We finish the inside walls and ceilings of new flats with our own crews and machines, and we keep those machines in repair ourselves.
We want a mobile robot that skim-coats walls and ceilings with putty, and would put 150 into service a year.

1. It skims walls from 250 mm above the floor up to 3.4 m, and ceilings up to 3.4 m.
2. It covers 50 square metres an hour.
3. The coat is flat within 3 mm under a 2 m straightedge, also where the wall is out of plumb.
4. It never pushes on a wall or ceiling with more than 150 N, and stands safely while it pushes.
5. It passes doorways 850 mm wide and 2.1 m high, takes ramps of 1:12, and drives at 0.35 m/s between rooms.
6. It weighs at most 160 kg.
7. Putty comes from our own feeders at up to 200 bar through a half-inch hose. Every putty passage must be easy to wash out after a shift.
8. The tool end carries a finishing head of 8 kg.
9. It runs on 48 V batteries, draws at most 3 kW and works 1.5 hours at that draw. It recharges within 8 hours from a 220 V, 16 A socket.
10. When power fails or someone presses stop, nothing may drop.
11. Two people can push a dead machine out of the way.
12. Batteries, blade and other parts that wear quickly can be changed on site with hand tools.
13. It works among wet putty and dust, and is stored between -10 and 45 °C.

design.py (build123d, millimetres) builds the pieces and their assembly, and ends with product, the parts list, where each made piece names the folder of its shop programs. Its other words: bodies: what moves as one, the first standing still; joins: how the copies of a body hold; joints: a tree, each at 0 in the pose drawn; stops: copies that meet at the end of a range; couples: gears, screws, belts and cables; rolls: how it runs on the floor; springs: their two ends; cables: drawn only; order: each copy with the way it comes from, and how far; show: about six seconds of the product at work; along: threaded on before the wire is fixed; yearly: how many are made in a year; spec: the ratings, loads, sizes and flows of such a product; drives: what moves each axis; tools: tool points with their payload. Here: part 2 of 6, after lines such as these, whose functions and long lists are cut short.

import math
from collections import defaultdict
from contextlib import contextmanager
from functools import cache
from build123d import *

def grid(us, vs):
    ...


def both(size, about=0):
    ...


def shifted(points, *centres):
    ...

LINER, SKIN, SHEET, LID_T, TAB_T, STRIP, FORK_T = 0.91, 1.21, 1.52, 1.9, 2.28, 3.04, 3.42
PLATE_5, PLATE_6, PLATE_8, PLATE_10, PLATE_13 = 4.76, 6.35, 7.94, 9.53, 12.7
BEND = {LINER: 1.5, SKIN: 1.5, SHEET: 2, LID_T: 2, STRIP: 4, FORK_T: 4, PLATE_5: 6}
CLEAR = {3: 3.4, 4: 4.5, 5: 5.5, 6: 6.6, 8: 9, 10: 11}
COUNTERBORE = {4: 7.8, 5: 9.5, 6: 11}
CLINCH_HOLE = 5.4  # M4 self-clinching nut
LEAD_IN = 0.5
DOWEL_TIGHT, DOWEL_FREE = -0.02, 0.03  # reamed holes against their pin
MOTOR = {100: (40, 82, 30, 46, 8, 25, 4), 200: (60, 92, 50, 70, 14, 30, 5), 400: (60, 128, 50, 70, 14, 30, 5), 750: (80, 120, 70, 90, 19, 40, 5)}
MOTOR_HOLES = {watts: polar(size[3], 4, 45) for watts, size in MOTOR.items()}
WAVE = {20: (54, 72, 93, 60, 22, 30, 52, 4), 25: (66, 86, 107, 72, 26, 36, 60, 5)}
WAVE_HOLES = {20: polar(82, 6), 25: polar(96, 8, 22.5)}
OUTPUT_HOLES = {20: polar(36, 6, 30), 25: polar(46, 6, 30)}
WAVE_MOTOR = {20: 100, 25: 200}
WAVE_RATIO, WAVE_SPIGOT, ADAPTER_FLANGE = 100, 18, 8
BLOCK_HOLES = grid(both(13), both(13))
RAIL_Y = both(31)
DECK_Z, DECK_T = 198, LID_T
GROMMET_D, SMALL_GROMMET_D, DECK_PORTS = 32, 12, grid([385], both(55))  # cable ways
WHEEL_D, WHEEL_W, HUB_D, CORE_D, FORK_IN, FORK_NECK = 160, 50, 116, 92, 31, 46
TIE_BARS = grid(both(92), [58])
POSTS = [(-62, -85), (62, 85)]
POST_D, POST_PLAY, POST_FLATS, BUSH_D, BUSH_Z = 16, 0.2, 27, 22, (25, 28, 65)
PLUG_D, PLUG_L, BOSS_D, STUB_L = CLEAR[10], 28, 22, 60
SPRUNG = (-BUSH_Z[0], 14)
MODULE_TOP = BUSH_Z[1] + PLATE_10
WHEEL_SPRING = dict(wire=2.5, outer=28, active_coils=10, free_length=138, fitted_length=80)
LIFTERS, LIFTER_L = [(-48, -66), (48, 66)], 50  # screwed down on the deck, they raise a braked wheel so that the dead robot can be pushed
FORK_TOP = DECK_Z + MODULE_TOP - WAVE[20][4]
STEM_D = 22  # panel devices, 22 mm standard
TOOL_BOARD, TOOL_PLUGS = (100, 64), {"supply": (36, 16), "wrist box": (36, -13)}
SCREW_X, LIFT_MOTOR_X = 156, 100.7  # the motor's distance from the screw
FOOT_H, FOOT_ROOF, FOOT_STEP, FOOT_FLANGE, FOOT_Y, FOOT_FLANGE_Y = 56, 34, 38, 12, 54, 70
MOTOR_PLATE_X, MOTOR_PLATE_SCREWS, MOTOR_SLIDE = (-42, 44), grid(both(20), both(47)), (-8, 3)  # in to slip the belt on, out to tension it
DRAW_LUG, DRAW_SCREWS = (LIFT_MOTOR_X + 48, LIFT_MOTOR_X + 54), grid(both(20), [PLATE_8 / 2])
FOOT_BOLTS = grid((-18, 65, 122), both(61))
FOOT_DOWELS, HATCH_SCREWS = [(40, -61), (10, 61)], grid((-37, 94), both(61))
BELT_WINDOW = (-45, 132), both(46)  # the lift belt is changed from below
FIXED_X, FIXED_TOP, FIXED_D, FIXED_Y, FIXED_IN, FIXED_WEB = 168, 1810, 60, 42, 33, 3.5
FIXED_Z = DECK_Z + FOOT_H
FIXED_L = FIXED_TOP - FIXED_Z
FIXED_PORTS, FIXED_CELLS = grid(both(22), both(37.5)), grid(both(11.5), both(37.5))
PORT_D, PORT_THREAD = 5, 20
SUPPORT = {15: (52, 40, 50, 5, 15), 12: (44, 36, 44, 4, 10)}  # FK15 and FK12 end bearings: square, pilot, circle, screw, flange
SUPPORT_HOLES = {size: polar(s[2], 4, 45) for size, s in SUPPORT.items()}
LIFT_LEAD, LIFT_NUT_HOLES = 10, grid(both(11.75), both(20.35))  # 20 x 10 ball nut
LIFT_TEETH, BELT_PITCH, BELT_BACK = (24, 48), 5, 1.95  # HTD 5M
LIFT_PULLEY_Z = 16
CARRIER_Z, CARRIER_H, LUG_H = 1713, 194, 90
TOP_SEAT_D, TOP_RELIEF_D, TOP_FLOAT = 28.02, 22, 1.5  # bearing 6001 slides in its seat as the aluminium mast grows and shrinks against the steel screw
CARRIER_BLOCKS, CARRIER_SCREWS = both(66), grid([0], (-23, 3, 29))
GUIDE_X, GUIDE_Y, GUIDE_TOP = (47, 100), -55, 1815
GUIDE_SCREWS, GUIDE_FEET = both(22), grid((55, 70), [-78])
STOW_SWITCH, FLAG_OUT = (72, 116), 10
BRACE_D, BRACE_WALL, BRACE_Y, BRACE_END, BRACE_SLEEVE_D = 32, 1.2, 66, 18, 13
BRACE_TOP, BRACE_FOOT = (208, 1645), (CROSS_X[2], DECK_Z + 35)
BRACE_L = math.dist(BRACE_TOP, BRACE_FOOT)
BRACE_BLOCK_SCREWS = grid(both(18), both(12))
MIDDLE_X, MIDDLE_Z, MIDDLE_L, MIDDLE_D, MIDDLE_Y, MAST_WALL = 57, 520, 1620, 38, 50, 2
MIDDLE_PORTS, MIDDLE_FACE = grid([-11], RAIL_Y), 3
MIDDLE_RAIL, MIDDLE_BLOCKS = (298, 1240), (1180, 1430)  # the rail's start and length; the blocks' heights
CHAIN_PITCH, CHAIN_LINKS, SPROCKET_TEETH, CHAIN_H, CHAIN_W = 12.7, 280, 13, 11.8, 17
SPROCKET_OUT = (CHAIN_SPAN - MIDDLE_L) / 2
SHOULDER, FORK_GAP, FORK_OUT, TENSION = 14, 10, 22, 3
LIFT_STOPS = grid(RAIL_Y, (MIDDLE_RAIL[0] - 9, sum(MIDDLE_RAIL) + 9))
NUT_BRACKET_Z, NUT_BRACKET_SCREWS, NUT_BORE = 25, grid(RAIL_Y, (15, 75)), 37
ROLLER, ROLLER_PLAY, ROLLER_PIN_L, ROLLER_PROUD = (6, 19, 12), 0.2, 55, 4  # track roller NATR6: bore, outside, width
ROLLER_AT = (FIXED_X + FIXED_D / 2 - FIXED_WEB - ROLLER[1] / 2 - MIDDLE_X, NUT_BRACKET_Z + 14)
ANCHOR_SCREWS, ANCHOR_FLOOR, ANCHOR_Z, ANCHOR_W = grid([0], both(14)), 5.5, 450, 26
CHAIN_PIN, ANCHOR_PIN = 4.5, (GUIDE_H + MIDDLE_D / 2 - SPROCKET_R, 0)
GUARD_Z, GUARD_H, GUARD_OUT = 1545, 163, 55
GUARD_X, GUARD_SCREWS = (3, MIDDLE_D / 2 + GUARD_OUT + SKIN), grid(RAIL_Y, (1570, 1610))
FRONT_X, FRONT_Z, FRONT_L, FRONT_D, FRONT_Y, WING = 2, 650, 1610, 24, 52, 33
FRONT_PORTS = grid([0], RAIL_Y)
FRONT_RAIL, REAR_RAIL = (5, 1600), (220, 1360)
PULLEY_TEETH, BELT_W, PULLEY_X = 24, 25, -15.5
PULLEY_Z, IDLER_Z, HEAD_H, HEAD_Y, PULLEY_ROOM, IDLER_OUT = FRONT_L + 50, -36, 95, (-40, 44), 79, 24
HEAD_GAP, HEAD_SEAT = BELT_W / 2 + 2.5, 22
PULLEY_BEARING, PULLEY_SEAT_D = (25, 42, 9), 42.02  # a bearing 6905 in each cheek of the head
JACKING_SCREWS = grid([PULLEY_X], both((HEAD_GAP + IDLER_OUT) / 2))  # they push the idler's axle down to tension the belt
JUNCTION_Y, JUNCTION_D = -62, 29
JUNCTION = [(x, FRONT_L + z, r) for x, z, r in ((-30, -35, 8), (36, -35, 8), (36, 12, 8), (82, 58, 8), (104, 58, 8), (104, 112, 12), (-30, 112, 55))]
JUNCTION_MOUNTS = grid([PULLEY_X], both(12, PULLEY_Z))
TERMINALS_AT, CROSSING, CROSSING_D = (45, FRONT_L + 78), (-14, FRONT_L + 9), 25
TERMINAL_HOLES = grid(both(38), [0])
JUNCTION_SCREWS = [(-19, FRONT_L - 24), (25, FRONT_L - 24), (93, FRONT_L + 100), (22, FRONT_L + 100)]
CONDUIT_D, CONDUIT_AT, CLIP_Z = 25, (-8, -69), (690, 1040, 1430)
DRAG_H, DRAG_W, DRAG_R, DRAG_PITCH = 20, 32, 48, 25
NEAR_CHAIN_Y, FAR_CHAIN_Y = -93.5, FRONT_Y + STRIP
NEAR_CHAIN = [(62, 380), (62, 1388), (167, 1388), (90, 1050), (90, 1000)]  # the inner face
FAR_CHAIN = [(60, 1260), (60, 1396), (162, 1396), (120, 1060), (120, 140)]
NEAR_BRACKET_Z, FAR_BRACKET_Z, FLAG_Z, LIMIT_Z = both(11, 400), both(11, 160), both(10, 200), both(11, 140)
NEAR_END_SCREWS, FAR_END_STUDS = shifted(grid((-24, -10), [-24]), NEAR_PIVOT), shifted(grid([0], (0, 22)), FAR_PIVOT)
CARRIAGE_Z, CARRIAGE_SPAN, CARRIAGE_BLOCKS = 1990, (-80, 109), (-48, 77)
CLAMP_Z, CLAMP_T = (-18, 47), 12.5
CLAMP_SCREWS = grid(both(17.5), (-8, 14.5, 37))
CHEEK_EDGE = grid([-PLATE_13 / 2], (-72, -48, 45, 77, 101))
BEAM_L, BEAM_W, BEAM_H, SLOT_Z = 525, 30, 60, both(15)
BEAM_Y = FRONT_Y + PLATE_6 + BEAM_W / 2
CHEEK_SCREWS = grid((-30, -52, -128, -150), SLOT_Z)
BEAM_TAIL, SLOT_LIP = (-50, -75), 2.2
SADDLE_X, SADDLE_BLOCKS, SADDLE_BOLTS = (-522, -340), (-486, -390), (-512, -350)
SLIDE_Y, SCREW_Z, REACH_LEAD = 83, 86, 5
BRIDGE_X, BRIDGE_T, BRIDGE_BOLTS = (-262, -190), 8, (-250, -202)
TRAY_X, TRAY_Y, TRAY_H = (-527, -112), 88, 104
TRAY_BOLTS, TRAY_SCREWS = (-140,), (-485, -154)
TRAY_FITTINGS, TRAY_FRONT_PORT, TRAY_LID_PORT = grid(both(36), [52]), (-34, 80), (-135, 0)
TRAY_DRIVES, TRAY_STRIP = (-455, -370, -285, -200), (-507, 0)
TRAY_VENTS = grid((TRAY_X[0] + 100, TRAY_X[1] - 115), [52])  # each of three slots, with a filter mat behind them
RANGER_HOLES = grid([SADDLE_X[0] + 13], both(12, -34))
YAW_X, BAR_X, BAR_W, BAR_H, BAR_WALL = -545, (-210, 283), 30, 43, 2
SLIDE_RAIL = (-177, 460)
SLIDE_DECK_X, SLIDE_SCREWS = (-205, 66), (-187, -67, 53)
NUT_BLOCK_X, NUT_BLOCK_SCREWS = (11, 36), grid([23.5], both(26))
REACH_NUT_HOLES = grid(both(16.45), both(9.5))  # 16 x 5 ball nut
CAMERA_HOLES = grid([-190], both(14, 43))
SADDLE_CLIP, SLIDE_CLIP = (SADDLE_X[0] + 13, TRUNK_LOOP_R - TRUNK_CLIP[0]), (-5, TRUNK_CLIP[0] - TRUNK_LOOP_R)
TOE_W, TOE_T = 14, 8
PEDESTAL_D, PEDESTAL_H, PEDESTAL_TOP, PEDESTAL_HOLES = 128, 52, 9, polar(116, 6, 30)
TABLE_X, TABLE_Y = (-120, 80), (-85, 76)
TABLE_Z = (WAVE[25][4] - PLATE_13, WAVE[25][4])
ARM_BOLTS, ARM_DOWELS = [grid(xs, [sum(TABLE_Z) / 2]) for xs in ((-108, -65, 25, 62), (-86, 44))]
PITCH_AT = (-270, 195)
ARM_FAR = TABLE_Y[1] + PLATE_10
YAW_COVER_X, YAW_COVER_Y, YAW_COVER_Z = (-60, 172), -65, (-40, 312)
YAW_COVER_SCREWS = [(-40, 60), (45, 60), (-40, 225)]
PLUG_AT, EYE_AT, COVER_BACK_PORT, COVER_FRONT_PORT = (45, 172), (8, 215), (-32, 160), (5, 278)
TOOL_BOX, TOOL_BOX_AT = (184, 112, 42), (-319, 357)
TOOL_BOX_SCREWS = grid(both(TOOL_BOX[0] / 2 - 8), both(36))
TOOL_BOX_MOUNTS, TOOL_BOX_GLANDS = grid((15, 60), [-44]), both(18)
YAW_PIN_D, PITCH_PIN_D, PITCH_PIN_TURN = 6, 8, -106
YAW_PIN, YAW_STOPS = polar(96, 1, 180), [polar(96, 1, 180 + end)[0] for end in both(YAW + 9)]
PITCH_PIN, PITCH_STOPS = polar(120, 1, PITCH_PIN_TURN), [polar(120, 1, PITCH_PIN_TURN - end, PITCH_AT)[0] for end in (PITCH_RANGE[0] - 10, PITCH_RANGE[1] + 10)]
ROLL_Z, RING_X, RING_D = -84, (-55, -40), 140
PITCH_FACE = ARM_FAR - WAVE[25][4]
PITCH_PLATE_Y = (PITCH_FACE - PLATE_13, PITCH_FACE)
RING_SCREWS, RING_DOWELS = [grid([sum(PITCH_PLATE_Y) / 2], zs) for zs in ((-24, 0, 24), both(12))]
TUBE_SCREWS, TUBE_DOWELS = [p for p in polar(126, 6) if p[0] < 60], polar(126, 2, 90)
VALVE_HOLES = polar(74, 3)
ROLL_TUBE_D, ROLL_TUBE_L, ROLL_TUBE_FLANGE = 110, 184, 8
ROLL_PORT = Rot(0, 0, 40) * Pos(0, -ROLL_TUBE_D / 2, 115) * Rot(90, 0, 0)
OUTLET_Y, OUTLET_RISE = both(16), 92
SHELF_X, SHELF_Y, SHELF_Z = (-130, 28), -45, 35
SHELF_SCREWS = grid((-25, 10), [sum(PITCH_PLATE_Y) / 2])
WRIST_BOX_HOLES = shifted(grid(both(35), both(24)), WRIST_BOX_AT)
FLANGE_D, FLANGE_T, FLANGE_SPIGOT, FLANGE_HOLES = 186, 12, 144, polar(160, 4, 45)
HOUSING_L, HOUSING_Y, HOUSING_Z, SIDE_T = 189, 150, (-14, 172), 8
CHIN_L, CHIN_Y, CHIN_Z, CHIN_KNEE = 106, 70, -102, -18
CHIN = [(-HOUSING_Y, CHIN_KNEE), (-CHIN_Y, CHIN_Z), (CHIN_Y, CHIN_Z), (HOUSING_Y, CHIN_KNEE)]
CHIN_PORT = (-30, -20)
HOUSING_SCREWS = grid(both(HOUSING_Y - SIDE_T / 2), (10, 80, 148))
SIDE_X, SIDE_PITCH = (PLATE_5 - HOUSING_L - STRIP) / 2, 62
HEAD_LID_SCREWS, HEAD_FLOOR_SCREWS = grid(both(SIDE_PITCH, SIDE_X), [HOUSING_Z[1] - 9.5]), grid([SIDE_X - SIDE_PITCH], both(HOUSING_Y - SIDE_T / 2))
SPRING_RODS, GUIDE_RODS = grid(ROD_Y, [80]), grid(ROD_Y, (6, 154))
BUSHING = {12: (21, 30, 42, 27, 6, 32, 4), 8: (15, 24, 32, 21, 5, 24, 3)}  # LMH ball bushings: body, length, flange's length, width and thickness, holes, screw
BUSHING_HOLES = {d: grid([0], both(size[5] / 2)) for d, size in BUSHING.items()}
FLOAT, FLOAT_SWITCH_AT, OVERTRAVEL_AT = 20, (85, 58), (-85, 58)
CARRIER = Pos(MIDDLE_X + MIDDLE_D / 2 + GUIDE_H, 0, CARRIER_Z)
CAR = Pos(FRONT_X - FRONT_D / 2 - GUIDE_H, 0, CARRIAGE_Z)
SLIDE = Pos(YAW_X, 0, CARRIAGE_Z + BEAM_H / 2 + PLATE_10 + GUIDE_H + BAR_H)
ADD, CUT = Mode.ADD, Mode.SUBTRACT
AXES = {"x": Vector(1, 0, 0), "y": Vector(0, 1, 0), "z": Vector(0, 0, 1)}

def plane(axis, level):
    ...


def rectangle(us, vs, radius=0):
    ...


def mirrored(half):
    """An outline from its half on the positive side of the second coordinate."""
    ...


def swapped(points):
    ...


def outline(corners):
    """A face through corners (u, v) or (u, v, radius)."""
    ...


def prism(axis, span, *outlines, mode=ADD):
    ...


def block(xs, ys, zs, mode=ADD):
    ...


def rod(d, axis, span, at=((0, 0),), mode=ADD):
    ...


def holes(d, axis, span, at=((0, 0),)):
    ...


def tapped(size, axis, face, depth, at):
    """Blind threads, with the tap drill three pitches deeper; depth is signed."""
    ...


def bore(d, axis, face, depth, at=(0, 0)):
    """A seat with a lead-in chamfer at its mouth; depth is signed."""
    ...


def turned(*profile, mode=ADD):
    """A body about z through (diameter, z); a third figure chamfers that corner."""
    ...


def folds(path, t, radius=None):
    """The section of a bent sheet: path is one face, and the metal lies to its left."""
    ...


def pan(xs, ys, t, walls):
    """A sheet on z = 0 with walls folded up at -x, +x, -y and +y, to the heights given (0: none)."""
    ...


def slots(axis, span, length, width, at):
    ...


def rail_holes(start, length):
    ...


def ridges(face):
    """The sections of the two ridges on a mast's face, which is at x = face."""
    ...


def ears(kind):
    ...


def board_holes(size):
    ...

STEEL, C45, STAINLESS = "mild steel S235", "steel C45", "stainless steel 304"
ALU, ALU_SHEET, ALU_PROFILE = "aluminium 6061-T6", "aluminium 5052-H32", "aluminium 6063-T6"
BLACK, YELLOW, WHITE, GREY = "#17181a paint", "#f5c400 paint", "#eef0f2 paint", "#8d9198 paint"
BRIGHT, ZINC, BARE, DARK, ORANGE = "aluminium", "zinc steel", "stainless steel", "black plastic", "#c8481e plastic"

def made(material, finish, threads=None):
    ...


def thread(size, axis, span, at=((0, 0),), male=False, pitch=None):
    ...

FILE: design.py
# ---------------------------------------------------------------- drive modules

@made(ALU, BRIGHT)
def make_module_plate():
    reach, turn = math.hypot(*POSTS[0]), math.atan2(POSTS[1][1], POSTS[1][0])
    corners = mirrored([(-reach - 17, 14, 15), (0, 62, 55), (reach + 17, 14, 15)])
    with BuildPart() as plate:
        prism("z", (0, PLATE_10), [(u * math.cos(turn) - v * math.sin(turn), u * math.sin(turn) + v * math.cos(turn), r) for u, v, r in corners])
        bore(WAVE[20][1] + 0.05, "z", PLATE_10, -PLATE_10)
        for post in POSTS:
            bore(BUSH_D, "z", 0, PLATE_10, post)
        holes(4, "z", (0, PLATE_10), WAVE_HOLES[20])
        holes(6, "z", (0, PLATE_10), LIFTERS)
    return plate.part


@made(C45, ZINC, thread(10, "z", (-PLUG_L - 2.5, -PLUG_L - 18), male=True))
def make_guide_post():
    stop, seat = BUSH_Z[2] + SPRUNG[1], MODULE_TOP + WHEEL_SPRING["fitted_length"]
    relief, end = -PLUG_L - 2.5, -PLUG_L - 18
    with BuildPart() as post:
        turned((0, end), (10, end, 1), (10, relief), (7.8, relief), (7.8, -PLUG_L), (9.9, -PLUG_L, LEAD_IN), (9.9, 0), (POST_D - POST_PLAY, 0, 0.3), (POST_D - POST_PLAY, stop),
               (21, stop, LEAD_IN), (21, seat), (31, seat, LEAD_IN), (31, seat + 4, 1), (0, seat + 4))
        holes(15, "z", (stop + 6, seat + 4))
        for way in (-1, 1):  # a spanner holds it against its lock nut
            block(both(POST_FLATS), (way * POST_FLATS / 2, way * POST_FLATS), (seat, seat + 4), CUT)
    return post.part


def coil(spring):
    with BuildPart() as body:
        rod(spring["outer"], "z", (0, spring["fitted_length"]))
        holes(spring["outer"] - 2 * spring["wire"], "z", (0, spring["fitted_length"]))
    return body.part


@made("spring steel", "blackened steel")
def make_wheel_spring():
    return coil(WHEEL_SPRING)


@made(STEEL, ZINC)
def make_fork_cheek():
    sheet, axle = both(STRIP / 2), (0, WHEEL_D / 2)
    with BuildPart() as cheek:
        prism("x", sheet, swapped(mirrored([(FORK_TOP, FORK_NECK), (118, FORK_NECK, 30), (62, 108, 10), (30, 84, 10)])))
        prism("x", sheet, rectangle(both(22), (138, FORK_TOP - 14), 12), mode=CUT)
        holes(MOTOR[400][2] + 0.3, "x", sheet, [axle])
        holes(CLEAR[5], "x", sheet, shifted(MOTOR_HOLES[400], axle))
        holes(CLEAR[6], "x", sheet, TIE_BARS)
    return cheek.part


@made(STEEL, ZINC)
def make_fork_crown():
    sheet = (-FORK_T, 0)
    with BuildPart() as crown:
        block(both(FORK_IN), both(FORK_NECK), sheet)
        holes(CLEAR[6], "z", sheet, OUTPUT_HOLES[20])
        holes(WAVE_SPIGOT + 0.2, "z", sheet)
    return crown.part


def tapped_rod(d, length, size, ends):
    with BuildPart() as bar:
        turned((0, 0), (d, 0, LEAD_IN), (d, length, LEAD_IN), (0, length))
        for face, way in ((0, 1), (length, -1))[:ends]:
            tapped(size, "z", face, way * (2 * size + 2), [(0, 0)])
    return bar.part


@made(STAINLESS, BARE)
def make_tie_bar():
    return tapped_rod(12, 2 * FORK_IN, 6, 2)


def motor_adapter(size):
    _, _, flange, pilot, _, seat, face, screw = WAVE[size]
    motor, neck = MOTOR[WAVE_MOTOR[size]], pilot + 10
    with BuildPart() as adapter:
        turned((pilot + 0.05, seat, LEAD_IN), (flange, seat, LEAD_IN), (flange, seat + ADAPTER_FLANGE, LEAD_IN), (neck, seat + ADAPTER_FLANGE), (neck, face, LEAD_IN),
               (motor[2] + 0.04, face, LEAD_IN), (motor[2] + 0.04, seat + 9), (pilot + 0.05, seat + 9))
        holes(CLEAR[screw], "z", (seat, seat + ADAPTER_FLANGE), WAVE_HOLES[size])
        tapped(motor[6], "z", face, -9.5, MOTOR_HOLES[WAVE_MOTOR[size]])
    return adapter.part


@made(ALU, BRIGHT)
def make_small_adapter():
    return motor_adapter(20)


@made(ALU, BRIGHT)
def make_large_adapter():
    return motor_adapter(25)


# ---------------------------------------------------------------- mast

@made(ALU, BLACK)
def make_mast_foot():
    (front, _), (_, wide), narrow = *BELT_WINDOW, 41
    xs, step_x, rear = (front - 6, DRAW_LUG[1]), FIXED_X + FIXED_D / 2 + 2 - SCREW_X, DRAW_LUG[0] - 2
    with BuildPart() as foot:
        prism("z", (0, FOOT_FLANGE), rectangle(xs, both(FOOT_FLANGE_Y), 8))
        prism("z", (FOOT_FLANGE, FOOT_STEP), rectangle(xs, both(FOOT_Y), 8))
        prism("z", (FOOT_STEP, FOOT_H), rectangle((-30, step_x), both(FOOT_Y), 8))
        block(DRAW_LUG, both(28), (FOOT_STEP, FOOT_STEP + 10))
        # room for the belt, open at the top under the motor
        prism("z", (0, FOOT_ROOF), mirrored([(front - 1, wide, 10), (step_x, wide, 10), (step_x + 20, narrow, 10), (rear, narrow, 10)]), mode=CUT)
        prism("z", (FOOT_ROOF, FOOT_STEP), rectangle(both(32, LIFT_MOTOR_X), both(32), 10), mode=CUT)
        bore(SUPPORT[15][1] + 0.04, "z", FOOT_H, FOOT_ROOF - FOOT_H)
        tapped(5, "z", FOOT_H, -12, SUPPORT_HOLES[15])
        tapped(5, "z", FOOT_STEP, -12, shifted(MOTOR_PLATE_SCREWS, (LIFT_MOTOR_X, 0)))
        holes(CLEAR[4], "x", DRAW_LUG, shifted(DRAW_SCREWS, (0, FOOT_STEP)))
        holes(CLEAR[6], "z", (FOOT_ROOF, FOOT_H), shifted(FIXED_PORTS, (FIXED_X - SCREW_X, 0)))
        holes(CLEAR[8], "z", (0, FOOT_FLANGE), FOOT_BOLTS)
        holes(8 + DOWEL_TIGHT, "z", (0, FOOT_FLANGE), FOOT_DOWELS)
        holes(4, "z", (0, FOOT_FLANGE), HATCH_SCREWS)
        holes(6, "y", (wide, FOOT_Y), [(0, LIFT_PULLEY_Z)])  # for the key to the large pulley's set screw
    return foot.part


@made(ALU, BLACK)
def make_motor_plate():
    """Two screws draw it back along its slots to tension the lift belt, and four clamp it."""
    through, slot = (0, PLATE_8), 5.6
    with BuildPart() as plate:
        prism("z", through, rectangle(MOTOR_PLATE_X, both(FOOT_Y), 6))
        bore(MOTOR[750][2] + 0.04, "z", PLATE_8, -PLATE_8)
        holes(5, "z", through, MOTOR_HOLES[750])
        slots("z", through, MOTOR_SLIDE[1] - MOTOR_SLIDE[0] + slot, slot, shifted(MOTOR_PLATE_SCREWS, (-sum(MOTOR_SLIDE) / 2, 0)))
        tapped(4, "x", MOTOR_PLATE_X[1], -10, DRAW_SCREWS)
    return plate.part


@made(ALU_PROFILE, BLACK)
def make_fixed_mast():
    half = FIXED_D / 2
    with BuildPart() as mast:
        prism("z", (0, FIXED_L), mirrored([(half, FIXED_Y, 2), (-half, FIXED_Y, 2), (-half, FIXED_IN, 1), (half - FIXED_WEB, FIXED_IN, 1)]))
        holes(PORT_D, "z", (0, FIXED_L), FIXED_PORTS)
        prism("z", (0, FIXED_L), *[rectangle(both(5.5, x), both(2.5, y), 1.5) for x, y in FIXED_CELLS], mode=CUT)
        holes(6, "z", (0, PORT_THREAD), FIXED_PORTS)
        holes(CLEAR[8], "y", both(FIXED_Y), shifted(CARRIER_SCREWS, (0, CARRIER_Z - FIXED_Z)))
        holes(CLEAR[6], "x", (0, half), shifted(BRACE_BLOCK_SCREWS, (0, BRACE_TOP[1] - FIXED_Z)))
    return mast.part


@made(ALU, BLACK)
def make_brace_block():
    depth, half = BRACE_TOP[0] - FIXED_X - FIXED_D / 2, BRACE_Y - BRACE_D / 2
    with BuildPart() as body:
        prism("x", (-depth, 12), rectangle(both(half), both(20), 3))
        tapped(6, "x", -depth, 14, BRACE_BLOCK_SCREWS)
        for way in (-1, 1):
            tapped(8, "y", way * half, -way * 20, [(0, 0)])
    return body.part


@made(STEEL, BLACK)
def make_brace():
    with BuildPart() as brace:
        rod(BRACE_D, "z", (-BRACE_END, BRACE_L + BRACE_END))
        holes(BRACE_D - 2 * BRACE_WALL, "z", (-BRACE_END, BRACE_L + BRACE_END))
        holes(BRACE_SLEEVE_D, "y", both(BRACE_D), [(0, 0), (0, BRACE_L)])
    return brace.part


@made(STEEL, BLACK)
def make_brace_sleeve():
    """Keeps the bolt from crushing the tube."""
    with BuildPart() as bush:
        turned((CLEAR[8], 0), (BRACE_SLEEVE_D - 0.1, 0, LEAD_IN), (BRACE_SLEEVE_D - 0.1, BRACE_D, LEAD_IN), (CLEAR[8], BRACE_D))
    return bush.part


@made(ALU, BLACK)
def make_block_carrier():
    """Holds the middle section's guide blocks, the chain's fixed end and the screw's upper bearing."""
    x0 = CARRIER.position.X
    shoulder, back = FIXED_X - FIXED_D / 2 - x0, FIXED_X + 9 - x0
    with BuildPart() as carrier:
        prism("x", (0, PLATE_13), rectangle((GUIDE_Y, 49), both(CARRIER_H / 2), 3))
        prism("x", (PLATE_13, shoulder), rectangle(both(FIXED_Y), both(LUG_H / 2), 3))
        prism("x", (shoulder, back), rectangle(both(FIXED_IN - 0.05), both(LUG_H / 2), 3))
        holes(CLEAR[4], "x", (0, PLATE_13), shifted(BLOCK_HOLES, *grid(RAIL_Y, CARRIER_BLOCKS)))
        prism("x", (PLATE_13, back), rectangle(both(12), (-24, 39), 11), mode=CUT)  # down to the anchor's screws
        prism("x", (0, PLATE_13), *[rectangle(both(11), (way * (LUG_H / 2 + 4), way * (CARRIER_H / 2 - 10)), 10) for way in (-1, 1)], mode=CUT)
        holes(CLEAR[5], "x", (0, PLATE_13), ANCHOR_SCREWS)
        for way in (-1, 1):
            tapped(8, "y", way * (FIXED_IN - 0.05), -way * 14, shifted(CARRIER_SCREWS, (FIXED_X - x0, 0)))
        tapped(5, "y", GUIDE_Y, 10, grid([PLATE_13 / 2], GUIDE_SCREWS))
        bore(TOP_SEAT_D, "z", -LUG_H / 2, 8 + TOP_FLOAT, (SCREW_X - x0, 0))
        holes(TOP_RELIEF_D, "z", (-LUG_H / 2, 12 - LUG_H / 2), [(SCREW_X - x0, 0)])
    return carrier.part


@made(ALU_SHEET, "#3b3a40 paint")
def make_chain_guide():
    """The near drag chain's fixed end and slideway; it also guards the side of the middle section."""
    sheet, top = (GUIDE_Y - STRIP, GUIDE_Y), GUIDE_TOP - DECK_Z
    screw_x, screw_z = CARRIER.position.X + PLATE_13 / 2, CARRIER_Z - DECK_Z
    with BuildPart() as guide:
        prism("x", GUIDE_X, folds([(GUIDE_Y - 34, 0), (GUIDE_Y, 0), (GUIDE_Y, top)], STRIP))
        prism("y", sheet, [(GUIDE_X[1], top - 215), (screw_x + 9, top - 195, 4), (screw_x + 9, top, 4), (GUIDE_X[1], top)])
        holes(CLEAR[5], "z", (0, STRIP), GUIDE_FEET)
        holes(CLEAR[5], "y", sheet, grid([screw_x], [screw_z + z for z in GUIDE_SCREWS]))
        holes(CLINCH_HOLE, "y", sheet, grid(both(11, STOW_SWITCH[0]), [STOW_SWITCH[1]]))
        holes(CLINCH_HOLE, "y", sheet, shifted(NEAR_END_SCREWS, (FRONT_X, FRONT_Z - DECK_Z)))
    return guide.part


@made(ALU_PROFILE, BLACK)
def make_middle_mast():
    half, inner, wall_y = MIDDLE_D / 2, MIDDLE_D / 2 - MAST_WALL, MIDDLE_Y - MAST_WALL
    rib, boss, face, y = half - 8, MIDDLE_PORTS[0][0] + 5, MIDDLE_FACE - half, RAIL_Y[1]
    seats = shifted(BLOCK_HOLES, *grid(RAIL_Y, MIDDLE_BLOCKS))
    web = (y + 4, y + 4 + MAST_WALL)
    cell = mirrored([(inner, y - 6, 1), (rib, y - 6, 1), (rib, web[0], 1), (boss, web[0], 1), (boss, y - 5, 2), (face, y - 5, 1)])
    with BuildPart() as mast:
        prism("z", (0, MIDDLE_L), rectangle(both(half), both(MIDDLE_Y), 2))
        prism("z", (0, MIDDLE_L), *ridges(half))
        prism("z", (0, MIDDLE_L), cell, *[rectangle((face, inner), (way * web[1], way * wall_y), 0.5) for way in (-1, 1)], mode=CUT)
        holes(PORT_D, "z", (0, MIDDLE_L), MIDDLE_PORTS)
        for ends in ((0, PORT_THREAD), (MIDDLE_L - PORT_THREAD, MIDDLE_L)):
            holes(6, "z", ends, MIDDLE_PORTS)
        holes(4, "x", (rib, half), grid(RAIL_Y, rail_holes(*MIDDLE_RAIL)) + GUARD_SCREWS)
        holes(6, "x", (rib, half), NUT_BRACKET_SCREWS + LIFT_STOPS)
        holes(CLEAR[4], "x", (-half, face), seats)
        holes(7.6, "x", (inner, half), seats)  # the blocks' screws go through the rear wall and bear on the front one
    return mast.part


def axle_fork(xs, gap, out, height, slot, axle, ports):
    """The axle is drawn along its slots to tension the chain or belt, and clamped there."""
    with BuildPart() as fork:
        prism("x", xs, swapped(mirrored([(slot, gap, gap / 2 + 1), (0, gap), (0, 40), (SHOULDER, 40), (SHOULDER, out), (height, out, 5)])))
        prism("y", both(out), rectangle(both(5.1, axle[0]), both(5.1 + TENSION, axle[1]), 5.1), mode=CUT)
        holes(CLEAR[6], "z", (0, SHOULDER), ports)
    return fork.part


@made(ALU, BLACK)
def make_sprocket_fork():
    return axle_fork(both(MIDDLE_D / 2), FORK_GAP, FORK_OUT, 86, 79, (0, SPROCKET_OUT), MIDDLE_PORTS)


@made(ALU, BLACK)
def make_idler_fork():
    with BuildPart() as fork:
        add(axle_fork((PULLEY_X - 32, FRONT_D / 2), HEAD_GAP, IDLER_OUT, 71, 64, (PULLEY_X, -IDLER_Z), FRONT_PORTS))
        holes(CLEAR[5], "z", (0, SHOULDER), JACKING_SCREWS)
        holes(5, "z", (SHOULDER, -IDLER_Z), JACKING_SCREWS)
    return fork.part

@made(ALU, BLACK)
def make_nut_bracket():
    face, nut, z = MIDDLE_D / 2, SCREW_X - MIDDLE_X, NUT_BRACKET_Z
    tip = ROLLER_AT[0] + ROLLER[1] / 2 - ROLLER_PROUD  # passes the heads of the brace block's screws
    with BuildPart() as bracket:
        prism("z", (z - 20, z + 60), mirrored([(face + 17, 11, 7), (face + 2.5, 11), (face + 2.5, 23, 7), (face, 26), (face, 39), (face + 24, 39)]))  # straddles chain and ridges
        prism("z", (z, z + 28), mirrored([(face + 20, 39), (face + 24, 39), (face + 24, 28, 10), (tip, 28, 1)]))
        holes(NUT_BORE, "z", (z, z + 28), [(nut, 0)])
        block((nut, tip), both(ROLLER[2] + ROLLER_PLAY), (z, z + 28), CUT)
        holes(ROLLER[0] + DOWEL_TIGHT, "y", both(28), [ROLLER_AT])
        holes(6, "z", (z, z + 28), shifted(LIFT_NUT_HOLES, (nut, 0)))
        holes(CLEAR[6], "x", (face, face + 24), NUT_BRACKET_SCREWS)
    return bracket.part


def anchor(screw_hole, counterbore=0):
    """Its cheeks take a spring pin, which goes through the chain in place of one of its own."""
    floor = ANCHOR_PIN[0] - CHAIN_H / 2
    with BuildPart() as body:
        block((0, floor + CHAIN_H), both(ANCHOR_W / 2), both(22))
        block((floor, floor + CHAIN_H), both(CHAIN_W / 2 + 0.2), both(22), CUT)
        holes(CHAIN_PIN, "y", both(ANCHOR_W / 2), [ANCHOR_PIN])
        holes(screw_hole, "x", (0, floor), ANCHOR_SCREWS)
        if counterbore:
            holes(counterbore, "x", (ANCHOR_FLOOR, floor), ANCHOR_SCREWS)
    return body.part


@made(C45, "blackened steel")
def make_chain_anchor():
    return anchor(CLEAR[5], COUNTERBORE[5])


@made(C45, "blackened steel")
def make_fixed_anchor():
    """Pinned to the chain before the rails go on, and then screwed to the block carrier from behind."""
    return anchor(5)


@made(ALU_SHEET, BLACK)
def make_sprocket_guard():
    """Lies on its back, with x up the mast."""
    depth = GUARD_X[1] - GUARD_X[0]
    with BuildPart() as guard:
        pan((0, GUARD_H), both(MIDDLE_Y + SKIN + 0.5), SKIN, (0, depth, depth, depth))
        holes(CLEAR[4], "z", (0, SKIN), [(z - GUARD_Z, y) for y, z in GUARD_SCREWS])
    return guard.part


@made(ALU_PROFILE, BLACK)
def make_front_mast():
    half, wall_y, rib, screw_rib = FRONT_D / 2, FRONT_Y - 2.5, 5.5, FRONT_Y - 6
    inner = both(half - MAST_WALL)
    cell = mirrored([(half - 6.5, 6, 1), (inner[1], 6, 1), (inner[1], RAIL_Y[1] - rib, 1), (inner[0], RAIL_Y[1] - rib, 1)])
    with BuildPart() as mast:
        prism("z", (0, FRONT_L), mirrored([(-half, wall_y, 1), (-WING, wall_y, 1), (-WING, FRONT_Y, 1), (WING, FRONT_Y, 1), (WING, wall_y, 1), (half, wall_y, 1)]))
        prism("z", (0, FRONT_L), cell, *[rectangle(inner, (way * (RAIL_Y[1] + rib), way * wall_y), 1) for way in (-1, 1)], mode=CUT)
        prism("z", (0, FRONT_L), *[rectangle(both(3.5), (way * screw_rib, way * FRONT_Y), 1) for way in (-1, 1)])
        prism("z", (0, FRONT_L), *ridges(-half), *ridges(half))
        holes(PORT_D, "z", (0, FRONT_L), FRONT_PORTS)
        for ends in ((0, PORT_THREAD), (FRONT_L - PORT_THREAD, FRONT_L)):
            holes(6, "z", ends, FRONT_PORTS)
        tapped(4, "x", -half, 9, grid(RAIL_Y, rail_holes(*FRONT_RAIL)))
        tapped(4, "x", half, -9, grid(RAIL_Y, rail_holes(*REAR_RAIL)))
        holes(5, "x", (0, half), shifted(ANCHOR_SCREWS, (0, ANCHOR_Z)))
        for wing in ((-FRONT_Y, -wall_y), (wall_y, FRONT_Y)):  # the anchor's pin is driven in and out through these
            holes(CHAIN_PIN + 1, "y", wing, shifted([ANCHOR_PIN], (half, ANCHOR_Z)))
        holes(4, "y", (-FRONT_Y, -screw_rib), grid([0], NEAR_BRACKET_Z + FLAG_Z + LIMIT_Z + CLIP_Z))
        holes(4, "y", (screw_rib, FRONT_Y), grid([0], FAR_BRACKET_Z))
    return mast.part


@made(ALU, BLACK)
def make_pulley_head():
    """Both bearing seats and the gearbox's pilot are bored in one set-up."""
    axle, top, floor = (PULLEY_X, PULLEY_Z - FRONT_L), HEAD_H, -HEAD_GAP - PULLEY_BEARING[2]
    with BuildPart() as head:
        prism("y", HEAD_Y, [(PULLEY_X - 32, 0), (PULLEY_X + 32, 0), (PULLEY_X + 32, top, 8), (PULLEY_X - 32, top, 30)])
        block(both(32, PULLEY_X), both(HEAD_GAP), (0, PULLEY_ROOM), CUT)
        bore(MOTOR[400][2] + 0.04, "y", HEAD_Y[1], -4, axle)
        bore(PULLEY_SEAT_D, "y", HEAD_Y[1] - 4, floor + 4 - HEAD_Y[1], axle)
        holes(PULLEY_BEARING[1] - 5, "y", (floor - 1, floor), [axle])  # clears the inner ring
        holes(CLEAR[5], "y", HEAD_Y, shifted(MOTOR_HOLES[400], axle))
        tapped(4, "y", HEAD_Y[0], 11.2, shifted(JUNCTION_MOUNTS, (0, -FRONT_L)))
        block(both(11, PULLEY_X), HEAD_Y, (0, 18), CUT)  # cable way between the belt's runs
        holes(CLEAR[6], "z", (0, HEAD_SEAT), FRONT_PORTS)
        holes(COUNTERBORE[6], "z", (HEAD_SEAT, top), FRONT_PORTS)
    return head.part


@made(ALU, BRIGHT)
def make_bearing_spacer():
    """Between the far bearing's outer ring and the gearbox's pilot."""
    outer, length = PULLEY_BEARING[1] - 0.1, HEAD_Y[1] - 3.1 - HEAD_GAP - PULLEY_BEARING[2]
    with BuildPart() as ring:
        turned((outer - 4, 0, 0.3), (outer, 0, LEAD_IN), (outer, length, LEAD_IN), (outer - 4, length, 0.3))
    return ring.part


@made(ALU_SHEET, BLACK)
def make_junction_plate():
    sheet = (JUNCTION_Y - STRIP, JUNCTION_Y)
    with BuildPart() as plate:
        prism("y", sheet, JUNCTION)
        holes(CLEAR[4], "y", sheet, JUNCTION_MOUNTS)
        holes(CLINCH_HOLE, "y", sheet, JUNCTION_SCREWS + shifted(TERMINAL_HOLES, TERMINALS_AT))
        holes(CROSSING_D, "y", sheet, [CROSSING])
    return plate.part


@made("ASA", DARK)
def make_junction_cover():
    rim, wall = JUNCTION_Y - STRIP, 2.4
    with BuildPart() as cover:
        prism("y", (rim - JUNCTION_D, rim), JUNCTION)
        chamfer(cover.faces().sort_by(Axis.Y)[0].edges(), 1.5)
        with BuildSketch(plane("y", rim)) as room:
            add(outline(JUNCTION))
            offset(amount=-wall)
        extrude(room.sketch, JUNCTION_D - wall, dir=-AXES["y"], mode=CUT)
        rod(11, "y", (rim - JUNCTION_D + wall, rim), JUNCTION_SCREWS)
        holes(CLEAR[4], "y", (rim - JUNCTION_D, rim), JUNCTION_SCREWS)
        block(both(CONDUIT_D / 2 + 1, 6), (rim - JUNCTION_D + wall, rim), both(10, JUNCTION[0][1]), CUT)  # the conduit's way in
    return cover.part


@made(ALU_SHEET, BLACK)
def make_near_chain_bracket():
    face, zs = NEAR_CHAIN[0][0] - DRAG_H, (NEAR_BRACKET_Z[0] - 9, NEAR_BRACKET_Z[1] + 9)
    with BuildPart() as bracket:
        prism("z", zs, folds([(face, NEAR_CHAIN_Y), (face, -FRONT_Y), (-10, -FRONT_Y)], STRIP))
        holes(CLEAR[4], "y", both(5, -FRONT_Y), grid([0], NEAR_BRACKET_Z))
        holes(CLEAR[4], "x", both(5, face), grid([NEAR_CHAIN_Y + DRAG_W / 2], NEAR_BRACKET_Z))
    return bracket.part


@made(ALU_SHEET, BLACK)
def make_far_chain_bracket():
    sheet, end = (FRONT_Y, FAR_CHAIN_Y), FAR_CHAIN[-1][0] + DRAG_H / 2
    with BuildPart() as bracket:
        prism("y", sheet, rectangle((-10, end + 10), (FAR_BRACKET_Z[0] - 9, FAR_BRACKET_Z[1] + 9), 4))
        holes(CLEAR[4], "y", sheet, grid([0], FAR_BRACKET_Z))
        holes(CLINCH_HOLE, "y", sheet, grid([end], FAR_BRACKET_Z))
    return bracket.part


@made(STAINLESS, BARE)
def make_stow_flag():
    with BuildPart() as flag:
        prism("y", (-SHEET, 0), rectangle((-8, 86), (FLAG_Z[0] - 9, FLAG_Z[1] + 9), 2))
        holes(CLEAR[4], "y", (-SHEET, 0), grid([0], FLAG_Z))
    return flag.part


# ---------------------------------------------------------------- carriage and slide

@made(ALU, BLACK)
def make_carriage_plate():
    through = (-PLATE_13, 0)
    with BuildPart() as plate:
        prism("x", through, rectangle(both(FRONT_Y), CARRIAGE_SPAN, 2))
        holes(CLEAR[4], "x", through, shifted(BLOCK_HOLES, *grid(RAIL_Y, CARRIAGE_BLOCKS)) + CLAMP_SCREWS)
        for way in (-1, 1):
            tapped(5, "y", way * FRONT_Y, -way * 11, CHEEK_EDGE)
    return plate.part


@made(ALU, BRIGHT)
def make_belt_clamp():
    """Draws the belt's two ends against the carriage plate, with six HTD 5M teeth of each in its grooves."""
    grooves = [CLAMP_Z[0] + BELT_PITCH * (k + 0.5) for k in range((CLAMP_Z[1] - CLAMP_Z[0]) // BELT_PITCH)]
    with BuildPart() as clamp:
        block((BELT_BACK, CLAMP_T), both(22.5), CLAMP_Z)
        prism("y", both(22.5), *[rectangle((-2, BELT_BACK + 2.2), both(1.6, z), 1.6) for z in grooves], mode=CUT)
        holes(4, "x", (0, CLAMP_T), CLAMP_SCREWS)
    return clamp.part


@made(ALU, BLACK)
def make_cheek():
    sheet, low, high = both(PLATE_6 / 2), *CARRIAGE_SPAN
    with BuildPart() as cheek:
        prism("y", sheet, [(0, low), (0, high), (-18, high, 3), (-18, 72, 6), (-165, BEAM_H / 2, 4), (-165, -BEAM_H / 2, 4), (-100, -BEAM_H / 2, 6), (-18, low, 4)])
        holes(CLEAR[5], "y", sheet, CHEEK_EDGE)
        holes(CLEAR[6], "y", sheet, CHEEK_SCREWS)
    return cheek.part


@made(ALU_PROFILE, BRIGHT)
def make_slide_beam():
    """30 x 60 profile with 8 mm T-slots."""
    slot = mirrored([(-1, 4), (SLOT_LIP, 4), (SLOT_LIP, 8.25), (4.7, 8.25), (9, 4)])  # depth, across
    cuts = [[(way * (BEAM_W / 2 - depth), z + across) for depth, across in slot] for way in (-1, 1) for z in SLOT_Z]
    cuts += [[(across, way * (BEAM_H / 2 - depth)) for depth, across in slot] for way in (-1, 1)]
    with BuildPart() as beam:
        prism("x", (-BEAM_L, 0), rectangle(both(BEAM_W / 2), both(BEAM_H / 2), 2))
        prism("x", (-BEAM_L, 0), *cuts, mirrored([(-12.8, 4.5), (-8, 4.5), (-4, 8.5), (4, 8.5), (8, 4.5), (12.8, 4.5)]), mode=CUT)
        prism("x", (-BEAM_L, 0), *[rectangle(both(1.8, y), both(1.8, z), 0.6) for y, z in grid(both(BEAM_W / 2 - 3.4), both(BEAM_H / 2 - 3.4))], mode=CUT)
        holes(PORT_D, "x", (-BEAM_L, 0), grid([0], SLOT_Z))
        holes(CLEAR[6], "z", both(BEAM_H / 2), grid(SADDLE_BOLTS, [0]))
    return beam.part


@made(ALU_SHEET, BLACK)
def make_carriage_chain_bracket():
    end, z = FAR_CHAIN[0][0] + FRONT_X - CAR.position.X, SLOT_Z[0]
    with BuildPart() as bracket:
        prism("y", (0, STRIP), [(BEAM_TAIL[1] - 12, z - 12, 4), (end - 30, z - 12, 6), (end - 30, z - 68, 4), (end + 4, z - 68, 4), (end + 4, z + 12, 4), (BEAM_TAIL[1] - 12, z + 12, 4)])
        holes(CLEAR[6], "y", (0, STRIP), grid(BEAM_TAIL, [z]))
        holes(CLEAR[4], "y", (0, STRIP), shifted(FAR_END_STUDS, (FRONT_X - CAR.position.X, FRONT_Z - CARRIAGE_Z)))
    return bracket.part


@made(ALU, BLACK)
def make_saddle():
    through, seats = (0, PLATE_10), shifted(BLOCK_HOLES, *grid(SADDLE_BLOCKS, both(SLIDE_Y)))
    with BuildPart() as saddle:
        prism("z", through, rectangle(SADDLE_X, both(SLIDE_Y + 20), 5))
        prism("z", through, rectangle((SADDLE_X[0] + 26, SADDLE_X[1] - 20), both(54), 12), mode=CUT)
        holes(CLEAR[4], "z", through, seats)
        holes(COUNTERBORE[4], "z", (0, 4.5), seats)
        holes(6, "z", through, grid(SADDLE_BOLTS, both(BEAM_Y)))
        holes(CLEAR[4], "z", through, RANGER_HOLES)
        holes(4, "z", through, [SADDLE_CLIP])
    return saddle.part


@made(ALU, BRIGHT)
def make_reach_bridge():
    axle, floor = (0, SCREW_Z - BEAM_H / 2), BRIDGE_T
    bearing_wall, motor_wall = (BRIDGE_X[0], BRIDGE_X[0] + 12), (BRIDGE_X[1] - 10, BRIDGE_X[1])
    with BuildPart() as bridge:
        prism("z", (0, floor), rectangle(BRIDGE_X, both(BEAM_Y + BEAM_W / 2), 3))
        for wall in (bearing_wall, motor_wall):
            block(wall, both(31), (floor, axle[1] + 31))
        bore(SUPPORT[12][1] + 0.04, "x", BRIDGE_X[0], 12, axle)
        bore(MOTOR[200][2] + 0.04, "x", BRIDGE_X[1], -10, axle)
        holes(4, "x", bearing_wall, shifted(SUPPORT_HOLES[12], axle))
        holes(5, "x", motor_wall, shifted(MOTOR_HOLES[200], axle))
        holes(CLEAR[6], "z", (0, floor), grid(BRIDGE_BOLTS, both(BEAM_Y)))
    return bridge.part


def tray_nuts():
    return shifted(swapped(ears("drive")), *grid(TRAY_DRIVES, [0])) + shifted(swapped(TERMINAL_HOLES), TRAY_STRIP)


@made(ALU_SHEET, YELLOW)
def make_tray_lid():
    """Drawn upside down."""
    top = (0, LID_T)
    with BuildPart() as lid:
        pan(TRAY_X, both(TRAY_Y + LID_T), LID_T, (0, 0, 22, 22))
        holes(CLEAR[6], "z", top, grid(SADDLE_BOLTS + TRAY_BOLTS, both(BEAM_Y)))
        holes(CLINCH_HOLE, "z", top, tray_nuts())
        holes(SMALL_GROMMET_D, "z", top, [TRAY_LID_PORT])
        holes(CLEAR[4], "y", both(TRAY_Y + 3), grid(TRAY_SCREWS, [14]))
    return lid.part


@made(ALU_SHEET, YELLOW)
def make_tray():
    height, vents = TRAY_H - 5, shifted(grid([0], (-12, 0, 12)), *TRAY_VENTS)
    with BuildPart() as tray:
        pan(TRAY_X, both(TRAY_Y), SKIN, [height] * 4)
        holes(CLINCH_HOLE, "y", both(TRAY_Y), grid(TRAY_SCREWS, [TRAY_H - 14]))
        slots("y", both(TRAY_Y), 64, 3, vents)  # louvres cut as slots
        holes(STEM_D + 0.5, "x", both(3, TRAY_X[1]), TRAY_FITTINGS)
        holes(SMALL_GROMMET_D, "x", both(3, TRAY_X[0]), [TRAY_FRONT_PORT])
    return tray.part


@made(ALU_PROFILE, BRIGHT)
def make_slide_bar():
    with BuildPart() as bar:
        prism("x", BAR_X, rectangle(both(BAR_W / 2), (-BAR_H, 0), 2))
        prism("x", BAR_X, rectangle(both(BAR_W / 2 - BAR_WALL), (5 - BAR_H, -5), 2), mode=CUT)
        holes(4, "z", (-BAR_H, 5 - BAR_H), grid(rail_holes(*SLIDE_RAIL), [0]))
        holes(5, "z", (-5, 0), grid(SLIDE_SCREWS, [0]))
    return bar.part


@made(ALU, BLACK)
def make_slide_deck():
    through = (0, PLATE_6)
    with BuildPart() as deck:
        prism("z", through, rectangle(SLIDE_DECK_X, both(SLIDE_Y + BAR_W / 2), 4))
        holes(CLEAR[5], "z", through, grid(SLIDE_SCREWS, both(SLIDE_Y)) + NUT_BLOCK_SCREWS + PEDESTAL_HOLES)
        holes(CLEAR[4], "z", through, CAMERA_HOLES)
        prism("z", through, rectangle((-168, -80), both(55), 14), mode=CUT)
    return deck.part


@made(ALU, BRIGHT)
def make_nut_block():
    axle = (0, SCREW_Z + CARRIAGE_Z - SLIDE.position.Z)
    toe_y, toe_z = both(TOE_W / 2, SLIDE_CLIP[1]), (-BAR_H, TOE_T - BAR_H)
    with BuildPart() as body:
        prism("x", NUT_BLOCK_X, [(-32, 0), (-32, toe_z[1], 7), (toe_y[0], toe_z[1]), (toe_y[0], -BAR_H), (32, -BAR_H, 6), (32, 0)])
        block((SLIDE_CLIP[0] - TOE_W / 2, NUT_BLOCK_X[0]), toe_y, toe_z)
        bore(28.1, "x", NUT_BLOCK_X[1], NUT_BLOCK_X[0] - NUT_BLOCK_X[1], axle)
        tapped(5, "x", NUT_BLOCK_X[1], -12, shifted(REACH_NUT_HOLES, axle))
        tapped(5, "z", 0, -12, NUT_BLOCK_SCREWS)
        holes(4, "z", toe_z, [SLIDE_CLIP])
    return body.part


# ---------------------------------------------------------------- yaw link and wrist

@made(ALU, BRIGHT)
def make_pedestal():
    under, waist = PEDESTAL_H - PEDESTAL_TOP, PEDESTAL_D - 18
    with BuildPart() as pedestal:
        turned((waist - 7, 0, LEAD_IN), (PEDESTAL_D, 0, LEAD_IN), (PEDESTAL_D, 18, 1), (waist, 22), (waist, PEDESTAL_H, 2), (WAVE_SPIGOT + 0.05, PEDESTAL_H, LEAD_IN), (WAVE_SPIGOT + 0.05, under), (waist - 7, under))
        holes(CLEAR[6], "z", (under, PEDESTAL_H), OUTPUT_HOLES[25])
        tapped(5, "z", 0, 11, PEDESTAL_HOLES)
        holes(YAW_PIN_D + DOWEL_TIGHT, "z", (under, PEDESTAL_H), YAW_STOPS)
    return pedestal.part


@made(ALU, BRIGHT)
def make_yaw_table():
    with BuildPart() as table:
        prism("z", TABLE_Z, rectangle(TABLE_X, TABLE_Y, 3))
        bore(WAVE[25][1] + 0.05, "z", TABLE_Z[1], -PLATE_13)
        holes(5, "z", TABLE_Z, WAVE_HOLES[25])
        prism("z", (TABLE_Z[0], TABLE_Z[1] - 4), rectangle((TABLE_X[0] + 8, -60), (TABLE_Y[0] + 8, TABLE_Y[1] - 26), 8), mode=CUT)
        tapped(6, "y", TABLE_Y[1], -13, ARM_BOLTS)
        holes(6 + DOWEL_TIGHT, "y", (TABLE_Y[1] - 13, TABLE_Y[1]), ARM_DOWELS)
        holes(YAW_PIN_D + DOWEL_TIGHT, "z", TABLE_Z, YAW_PIN)
    return table.part


@made(ALU, BLACK)
def make_wrist_arm():
    through, (x, z) = (TABLE_Y[1], ARM_FAR), PITCH_AT
    with BuildPart() as arm:
        prism("y", through, [(TABLE_X[0], TABLE_Z[0], 4), (TABLE_X[1], TABLE_Z[0], 4), (TABLE_X[1] - 16, 76, 10), (-30, 270, 25), (x + 32, 311, 8), (x + 22, 328, 6), (x - 46, 328, 8), (x - 66, z - 36, 55), (TABLE_X[0] - 20, 100, 60)])
        prism("y", through, [(-92, 82, 14), (30, 82, 10), (-40, 208, 10), (-92, 208, 14)], mode=CUT)
        prism("y", through, [(-122, 128, 8), (-122, 252, 10), (-196, 268, 10), (-196, 156, 10)], mode=CUT)
        bore(WAVE[25][1] + 0.05, "y", ARM_FAR, -PLATE_10, PITCH_AT)
        holes(5, "y", through, shifted(WAVE_HOLES[25], PITCH_AT))
        holes(CLEAR[6], "y", through, ARM_BOLTS)
        holes(6 + DOWEL_FREE, "y", through, ARM_DOWELS)
        holes(PITCH_PIN_D + DOWEL_TIGHT, "y", through, PITCH_STOPS)
        holes(CLEAR[4], "y", through, YAW_COVER_SCREWS + shifted(TOOL_BOX_MOUNTS, TOOL_BOX_AT))
    return arm.part


def table_notch():
    return rectangle((TABLE_X[0], TABLE_X[1] + 1), (YAW_COVER_Z[0] - 1, TABLE_Z[1]))


@made(ALU_SHEET, BLACK)
def make_yaw_cover():
    """Lies on its near face, with y downward."""
    depth, down = TABLE_Y[1] - SKIN - YAW_COVER_Y, lambda points: [(p[0], -p[1]) for p in points]
    with BuildPart() as cover:
        pan(YAW_COVER_X, (-YAW_COVER_Z[1], -YAW_COVER_Z[0]), SKIN, (depth, depth, depth, 0))
        prism("z", (0, depth), down(table_notch()), mode=CUT)
        holes(STEM_D + 0.5, "z", (0, SKIN), down([PLUG_AT]))
        holes(CLEAR[8], "z", (0, SKIN), down([EYE_AT]))
        holes(GROMMET_D, "x", both(3, YAW_COVER_X[0]), [(-COVER_FRONT_PORT[1], COVER_FRONT_PORT[0] - YAW_COVER_Y)])
    return cover.part


@made(ALU_SHEET, BLACK)
def make_yaw_cover_back():
    sheet = (TABLE_Y[1] - SKIN, TABLE_Y[1])
    with BuildPart() as back:
        prism("y", sheet, rectangle(YAW_COVER_X, YAW_COVER_Z, 2))
        prism("y", sheet, table_notch(), mode=CUT)
        holes(CLINCH_HOLE, "y", sheet, YAW_COVER_SCREWS)
        holes(GROMMET_D, "y", sheet, [COVER_BACK_PORT])
    return back.part


@made(ALU_SHEET, YELLOW)
def make_tool_box_base():
    with BuildPart() as base:
        prism("z", (0, STRIP), rectangle(both(TOOL_BOX[0] / 2), both(TOOL_BOX[1] / 2), 4))
        holes(CLINCH_HOLE, "z", (0, STRIP), TOOL_BOX_SCREWS + [(x, -z) for x, z in TOOL_BOX_MOUNTS])
        holes(3, "z", (0, STRIP), board_holes(TOOL_BOARD))
    return base.part


@made(ALU_SHEET, YELLOW)
def make_tool_box_cover():
    """Lies on its outer face."""
    foot, depth, curl = TOOL_BOX[0] / 2, TOOL_BOX[2], BEND[SKIN] + SKIN
    wall, side = foot - 17, TOOL_BOX[1] / 2
    with BuildPart() as cover:
        prism("y", both(side - curl), folds([(-foot, depth - SKIN), (-wall, depth - SKIN), (-wall, 0), (wall, 0), (wall, depth - SKIN), (foot, depth - SKIN)], SKIN))
        prism("x", both(wall - curl), folds([(-side, depth), (-side, 0), (side, 0), (side, depth)], SKIN))
        holes(CLEAR[4], "z", (depth - SKIN, depth), TOOL_BOX_SCREWS)
        holes(STEM_D + 0.5, "x", (0, wall), grid(TOOL_BOX_GLANDS, [depth / 2]))
    return cover.part


@made(ALU, GREY)
def make_pitch_plate():
    with BuildPart() as plate:
        prism("y", PITCH_PLATE_Y, [(RING_X[1], SHELF_Z), (35, SHELF_Z, 8), (35, -35, 25), (-12, ROLL_Z - 34, 8), (RING_X[1], ROLL_Z - 34)])
        bore(WAVE_SPIGOT + 0.05, "y", PITCH_FACE, -PLATE_13)
        holes(CLEAR[6], "y", PITCH_PLATE_Y, OUTPUT_HOLES[25])
        tapped(6, "x", RING_X[1], 14, shifted(RING_SCREWS, (0, ROLL_Z)))
        tapped(4, "z", SHELF_Z, -8, SHELF_SCREWS)
        holes(6 + DOWEL_TIGHT, "x", (RING_X[1], RING_X[1] + 13), shifted(RING_DOWELS, (0, ROLL_Z)))
        holes(PITCH_PIN_D + DOWEL_TIGHT, "y", PITCH_PLATE_Y, PITCH_PIN)
    return plate.part


@made(ALU, BRIGHT)
def make_wrist_ring():
    """z runs forward from the pitch plate; x and y are the link's -y and z."""
    thick, across = RING_X[1] - RING_X[0], lambda points: [(-y, z) for y, z in points]
    with BuildPart() as ring:
        turned((30, 0, LEAD_IN), (RING_D, 0, 1), (RING_D, thick, LEAD_IN), (30, thick, LEAD_IN))
        holes(CLEAR[6], "z", (0, thick), across(RING_SCREWS))
        holes(COUNTERBORE[6], "z", (thick - 6.5, thick), across(RING_SCREWS))
        holes(5, "z", (0, thick), across(TUBE_SCREWS + VALVE_HOLES))
        holes(6 + DOWEL_FREE, "z", (0, thick), across(RING_DOWELS))
        holes(6 + DOWEL_TIGHT, "z", (0, thick), TUBE_DOWELS)
    return ring.part


@made(ALU, BRIGHT, [{"male": False, "d": 20, "pitch": 1.5, "from": tuple(ROLL_PORT.position), "to": tuple((ROLL_PORT * Pos(0, 0, -4)).position)}])
def make_roll_tube():
    inside, seat, wall = ROLL_TUBE_D - 7, WAVE[20][3] + 10.05, ROLL_TUBE_L - 28
    with BuildPart() as tube:
        turned((inside, 0, LEAD_IN), (RING_D, 0, LEAD_IN), (RING_D, ROLL_TUBE_FLANGE, 1), (ROLL_TUBE_D, ROLL_TUBE_FLANGE), (ROLL_TUBE_D, ROLL_TUBE_L - 20), (WAVE[20][2], ROLL_TUBE_L), (seat, ROLL_TUBE_L, LEAD_IN), (seat, wall), (inside, wall))
        holes(CLEAR[5], "z", (0, ROLL_TUBE_FLANGE), [(-y, z) for y, z in TUBE_SCREWS])
        tapped(4, "z", ROLL_TUBE_L, -10, WAVE_HOLES[20])
        holes(6 + DOWEL_FREE, "z", (0, ROLL_TUBE_FLANGE), TUBE_DOWELS)
        with Locations(ROLL_PORT):
            Cylinder(10, 12, mode=CUT)
    return tube.part


@made(ALU_SHEET, GREY)
def make_wrist_shelf():
    """Drawn upside down."""
    over = lambda points: [(x, -y) for x, y in points]
    with BuildPart() as shelf:
        pan(SHELF_X, (-PITCH_FACE, -SHELF_Y), LID_T, (58, 58, 0, 58))
        block(both(6, SHELF_X[1] - 4), (-PITCH_FACE, 8 - PITCH_PLATE_Y[0]), (0, 60), CUT)  # clears the pitch plate
        holes(CLEAR[4], "z", (0, LID_T), over(SHELF_SCREWS + WRIST_BOX_HOLES))
        slots("x", both(3, SHELF_X[0]), 60, 24, [(0, SHELF_Z + LID_T - ROLL_Z - OUTLET_RISE)])  # for the whip hoses
    return shelf.part


# ---------------------------------------------------------------- skimming head

@made(ALU, BRIGHT)
def make_tool_flange():
    """z runs forward from the roll gear's output face."""
    web, rim = 5, FLANGE_SPIGOT - 4
    with BuildPart() as flange:
        turned((WAVE_SPIGOT + 0.05, 0, LEAD_IN), (FLANGE_D, 0, 2), (FLANGE_D, FLANGE_T, LEAD_IN), (rim + 4, FLANGE_T), (rim + 4, FLANGE_T + STRIP, LEAD_IN), (rim - 2, FLANGE_T + STRIP), (rim - 2, web), (WAVE_SPIGOT + 0.05, web))
        holes(CLEAR[6], "z", (0, web), OUTPUT_HOLES[20])
        holes(6, "z", (0, FLANGE_T), FLANGE_HOLES)
    return flange.part


@made(ALU_SHEET, GREY)
def make_head_back():
    sheet = (-STRIP, 0)
    with BuildPart() as back:
        prism("x", sheet, [*CHIN, (HOUSING_Y, HOUSING_Z[1]), (-HOUSING_Y, HOUSING_Z[1])])
        holes(FLANGE_SPIGOT + 0.2, "x", sheet)
        holes(CLEAR[6], "x", sheet, FLANGE_HOLES)
        holes(CLEAR[4], "x", sheet, HOUSING_SCREWS)
        holes(13, "x", sheet, SPRING_RODS)
        holes(CLINCH_HOLE, "x", sheet, shifted(BUSHING_HOLES[12], *SPRING_RODS))
    return back.part

@made(ALU, GREY)
def make_head_side():
    """Alike fore and aft, so that it serves on both sides."""
    half = (HOUSING_L - STRIP - PLATE_5) / 2
    with BuildPart() as side:
        block(both(half), (0, SIDE_T), HOUSING_Z)
        prism("y", (1.8, SIDE_T), rectangle(both(half - 15), (HOUSING_Z[0] + 14, HOUSING_Z[1] - 14), 10), mode=CUT)
        for way in (-1, 1):
            tapped(4, "x", way * half, -way * 10, [(SIDE_T / 2, z) for y, z in HOUSING_SCREWS if y > 0])
        holes(CLEAR[4], "y", (0, SIDE_T), shifted(HEAD_LID_SCREWS, (-SIDE_X, 0)))
        tapped(4, "z", HOUSING_Z[0], 8, grid(both(SIDE_PITCH), [SIDE_T / 2]))
    return side.part


@made(ALU, GREY)
def make_head_front():
    sheet = (-HOUSING_L, PLATE_5 - HOUSING_L)
    with BuildPart() as front:
        top, ear = HOUSING_Z[1], HOUSING_Y - 26
        prism("x", sheet, swapped(mirrored([(HOUSING_Z[0], HOUSING_Y), (top + 30, HOUSING_Y, 12), (top + 30, ear, 12), (top, ear, 6)])))
        holes(9, "x", sheet, grid(both(ear + 13), [top + 17]))
        holes(CLEAR[4], "x", sheet, HOUSING_SCREWS)
        for d, rods in ((12, SPRING_RODS), (8, GUIDE_RODS)):
            holes(d + 1, "x", sheet, rods)
            holes(BUSHING[d][6], "x", sheet, shifted(BUSHING_HOLES[d], *rods))
        holes(12, "x", sheet, [FLOAT_SWITCH_AT, OVERTRAVEL_AT])
    return front.part


@made(ALU_SHEET, GREY)
def make_head_lid():
    """Drawn upside down; it comes off for setting the springs."""
    with BuildPart() as lid:
        pan((PLATE_5 - HOUSING_L + 0.2, -STRIP - 0.2), both(HOUSING_Y - SIDE_T - 0.1), SKIN, (0, 0, 17, 17))
        holes(CLINCH_HOLE, "y", both(HOUSING_Y), [(x, HOUSING_Z[1] - z) for x, z in HEAD_LID_SCREWS])
    return lid.part


@made(ALU_SHEET, GREY)
def make_head_chin():
    """Closes the housing under the tool flange."""
    with BuildPart() as part:
        prism("x", (SKIN - CHIN_L, -STRIP), folds(CHIN, SKIN))
        holes(SMALL_GROMMET_D, "z", both(3, CHIN_Z), [CHIN_PORT])
    return part.part


@made(ALU_SHEET, GREY)
def make_head_floor():
    with BuildPart() as floor:
        prism("y", both(HOUSING_Y + 1), folds([(SKIN - CHIN_L, CHIN_Z), (SKIN - CHIN_L, HOUSING_Z[0]), (-HOUSING_L, HOUSING_Z[0])], SKIN))
        prism("x", both(3, -CHIN_L), *[[(way * (HOUSING_Y + 1), CHIN_KNEE + 0.5), (way * (HOUSING_Y + 1), CHIN_Z), (way * CHIN_Y, CHIN_Z)] for way in (-1, 1)], mode=CUT)
        holes(CLEAR[4], "z", both(2, HOUSING_Z[0]), HEAD_FLOOR_SCREWS)
    return floor.part
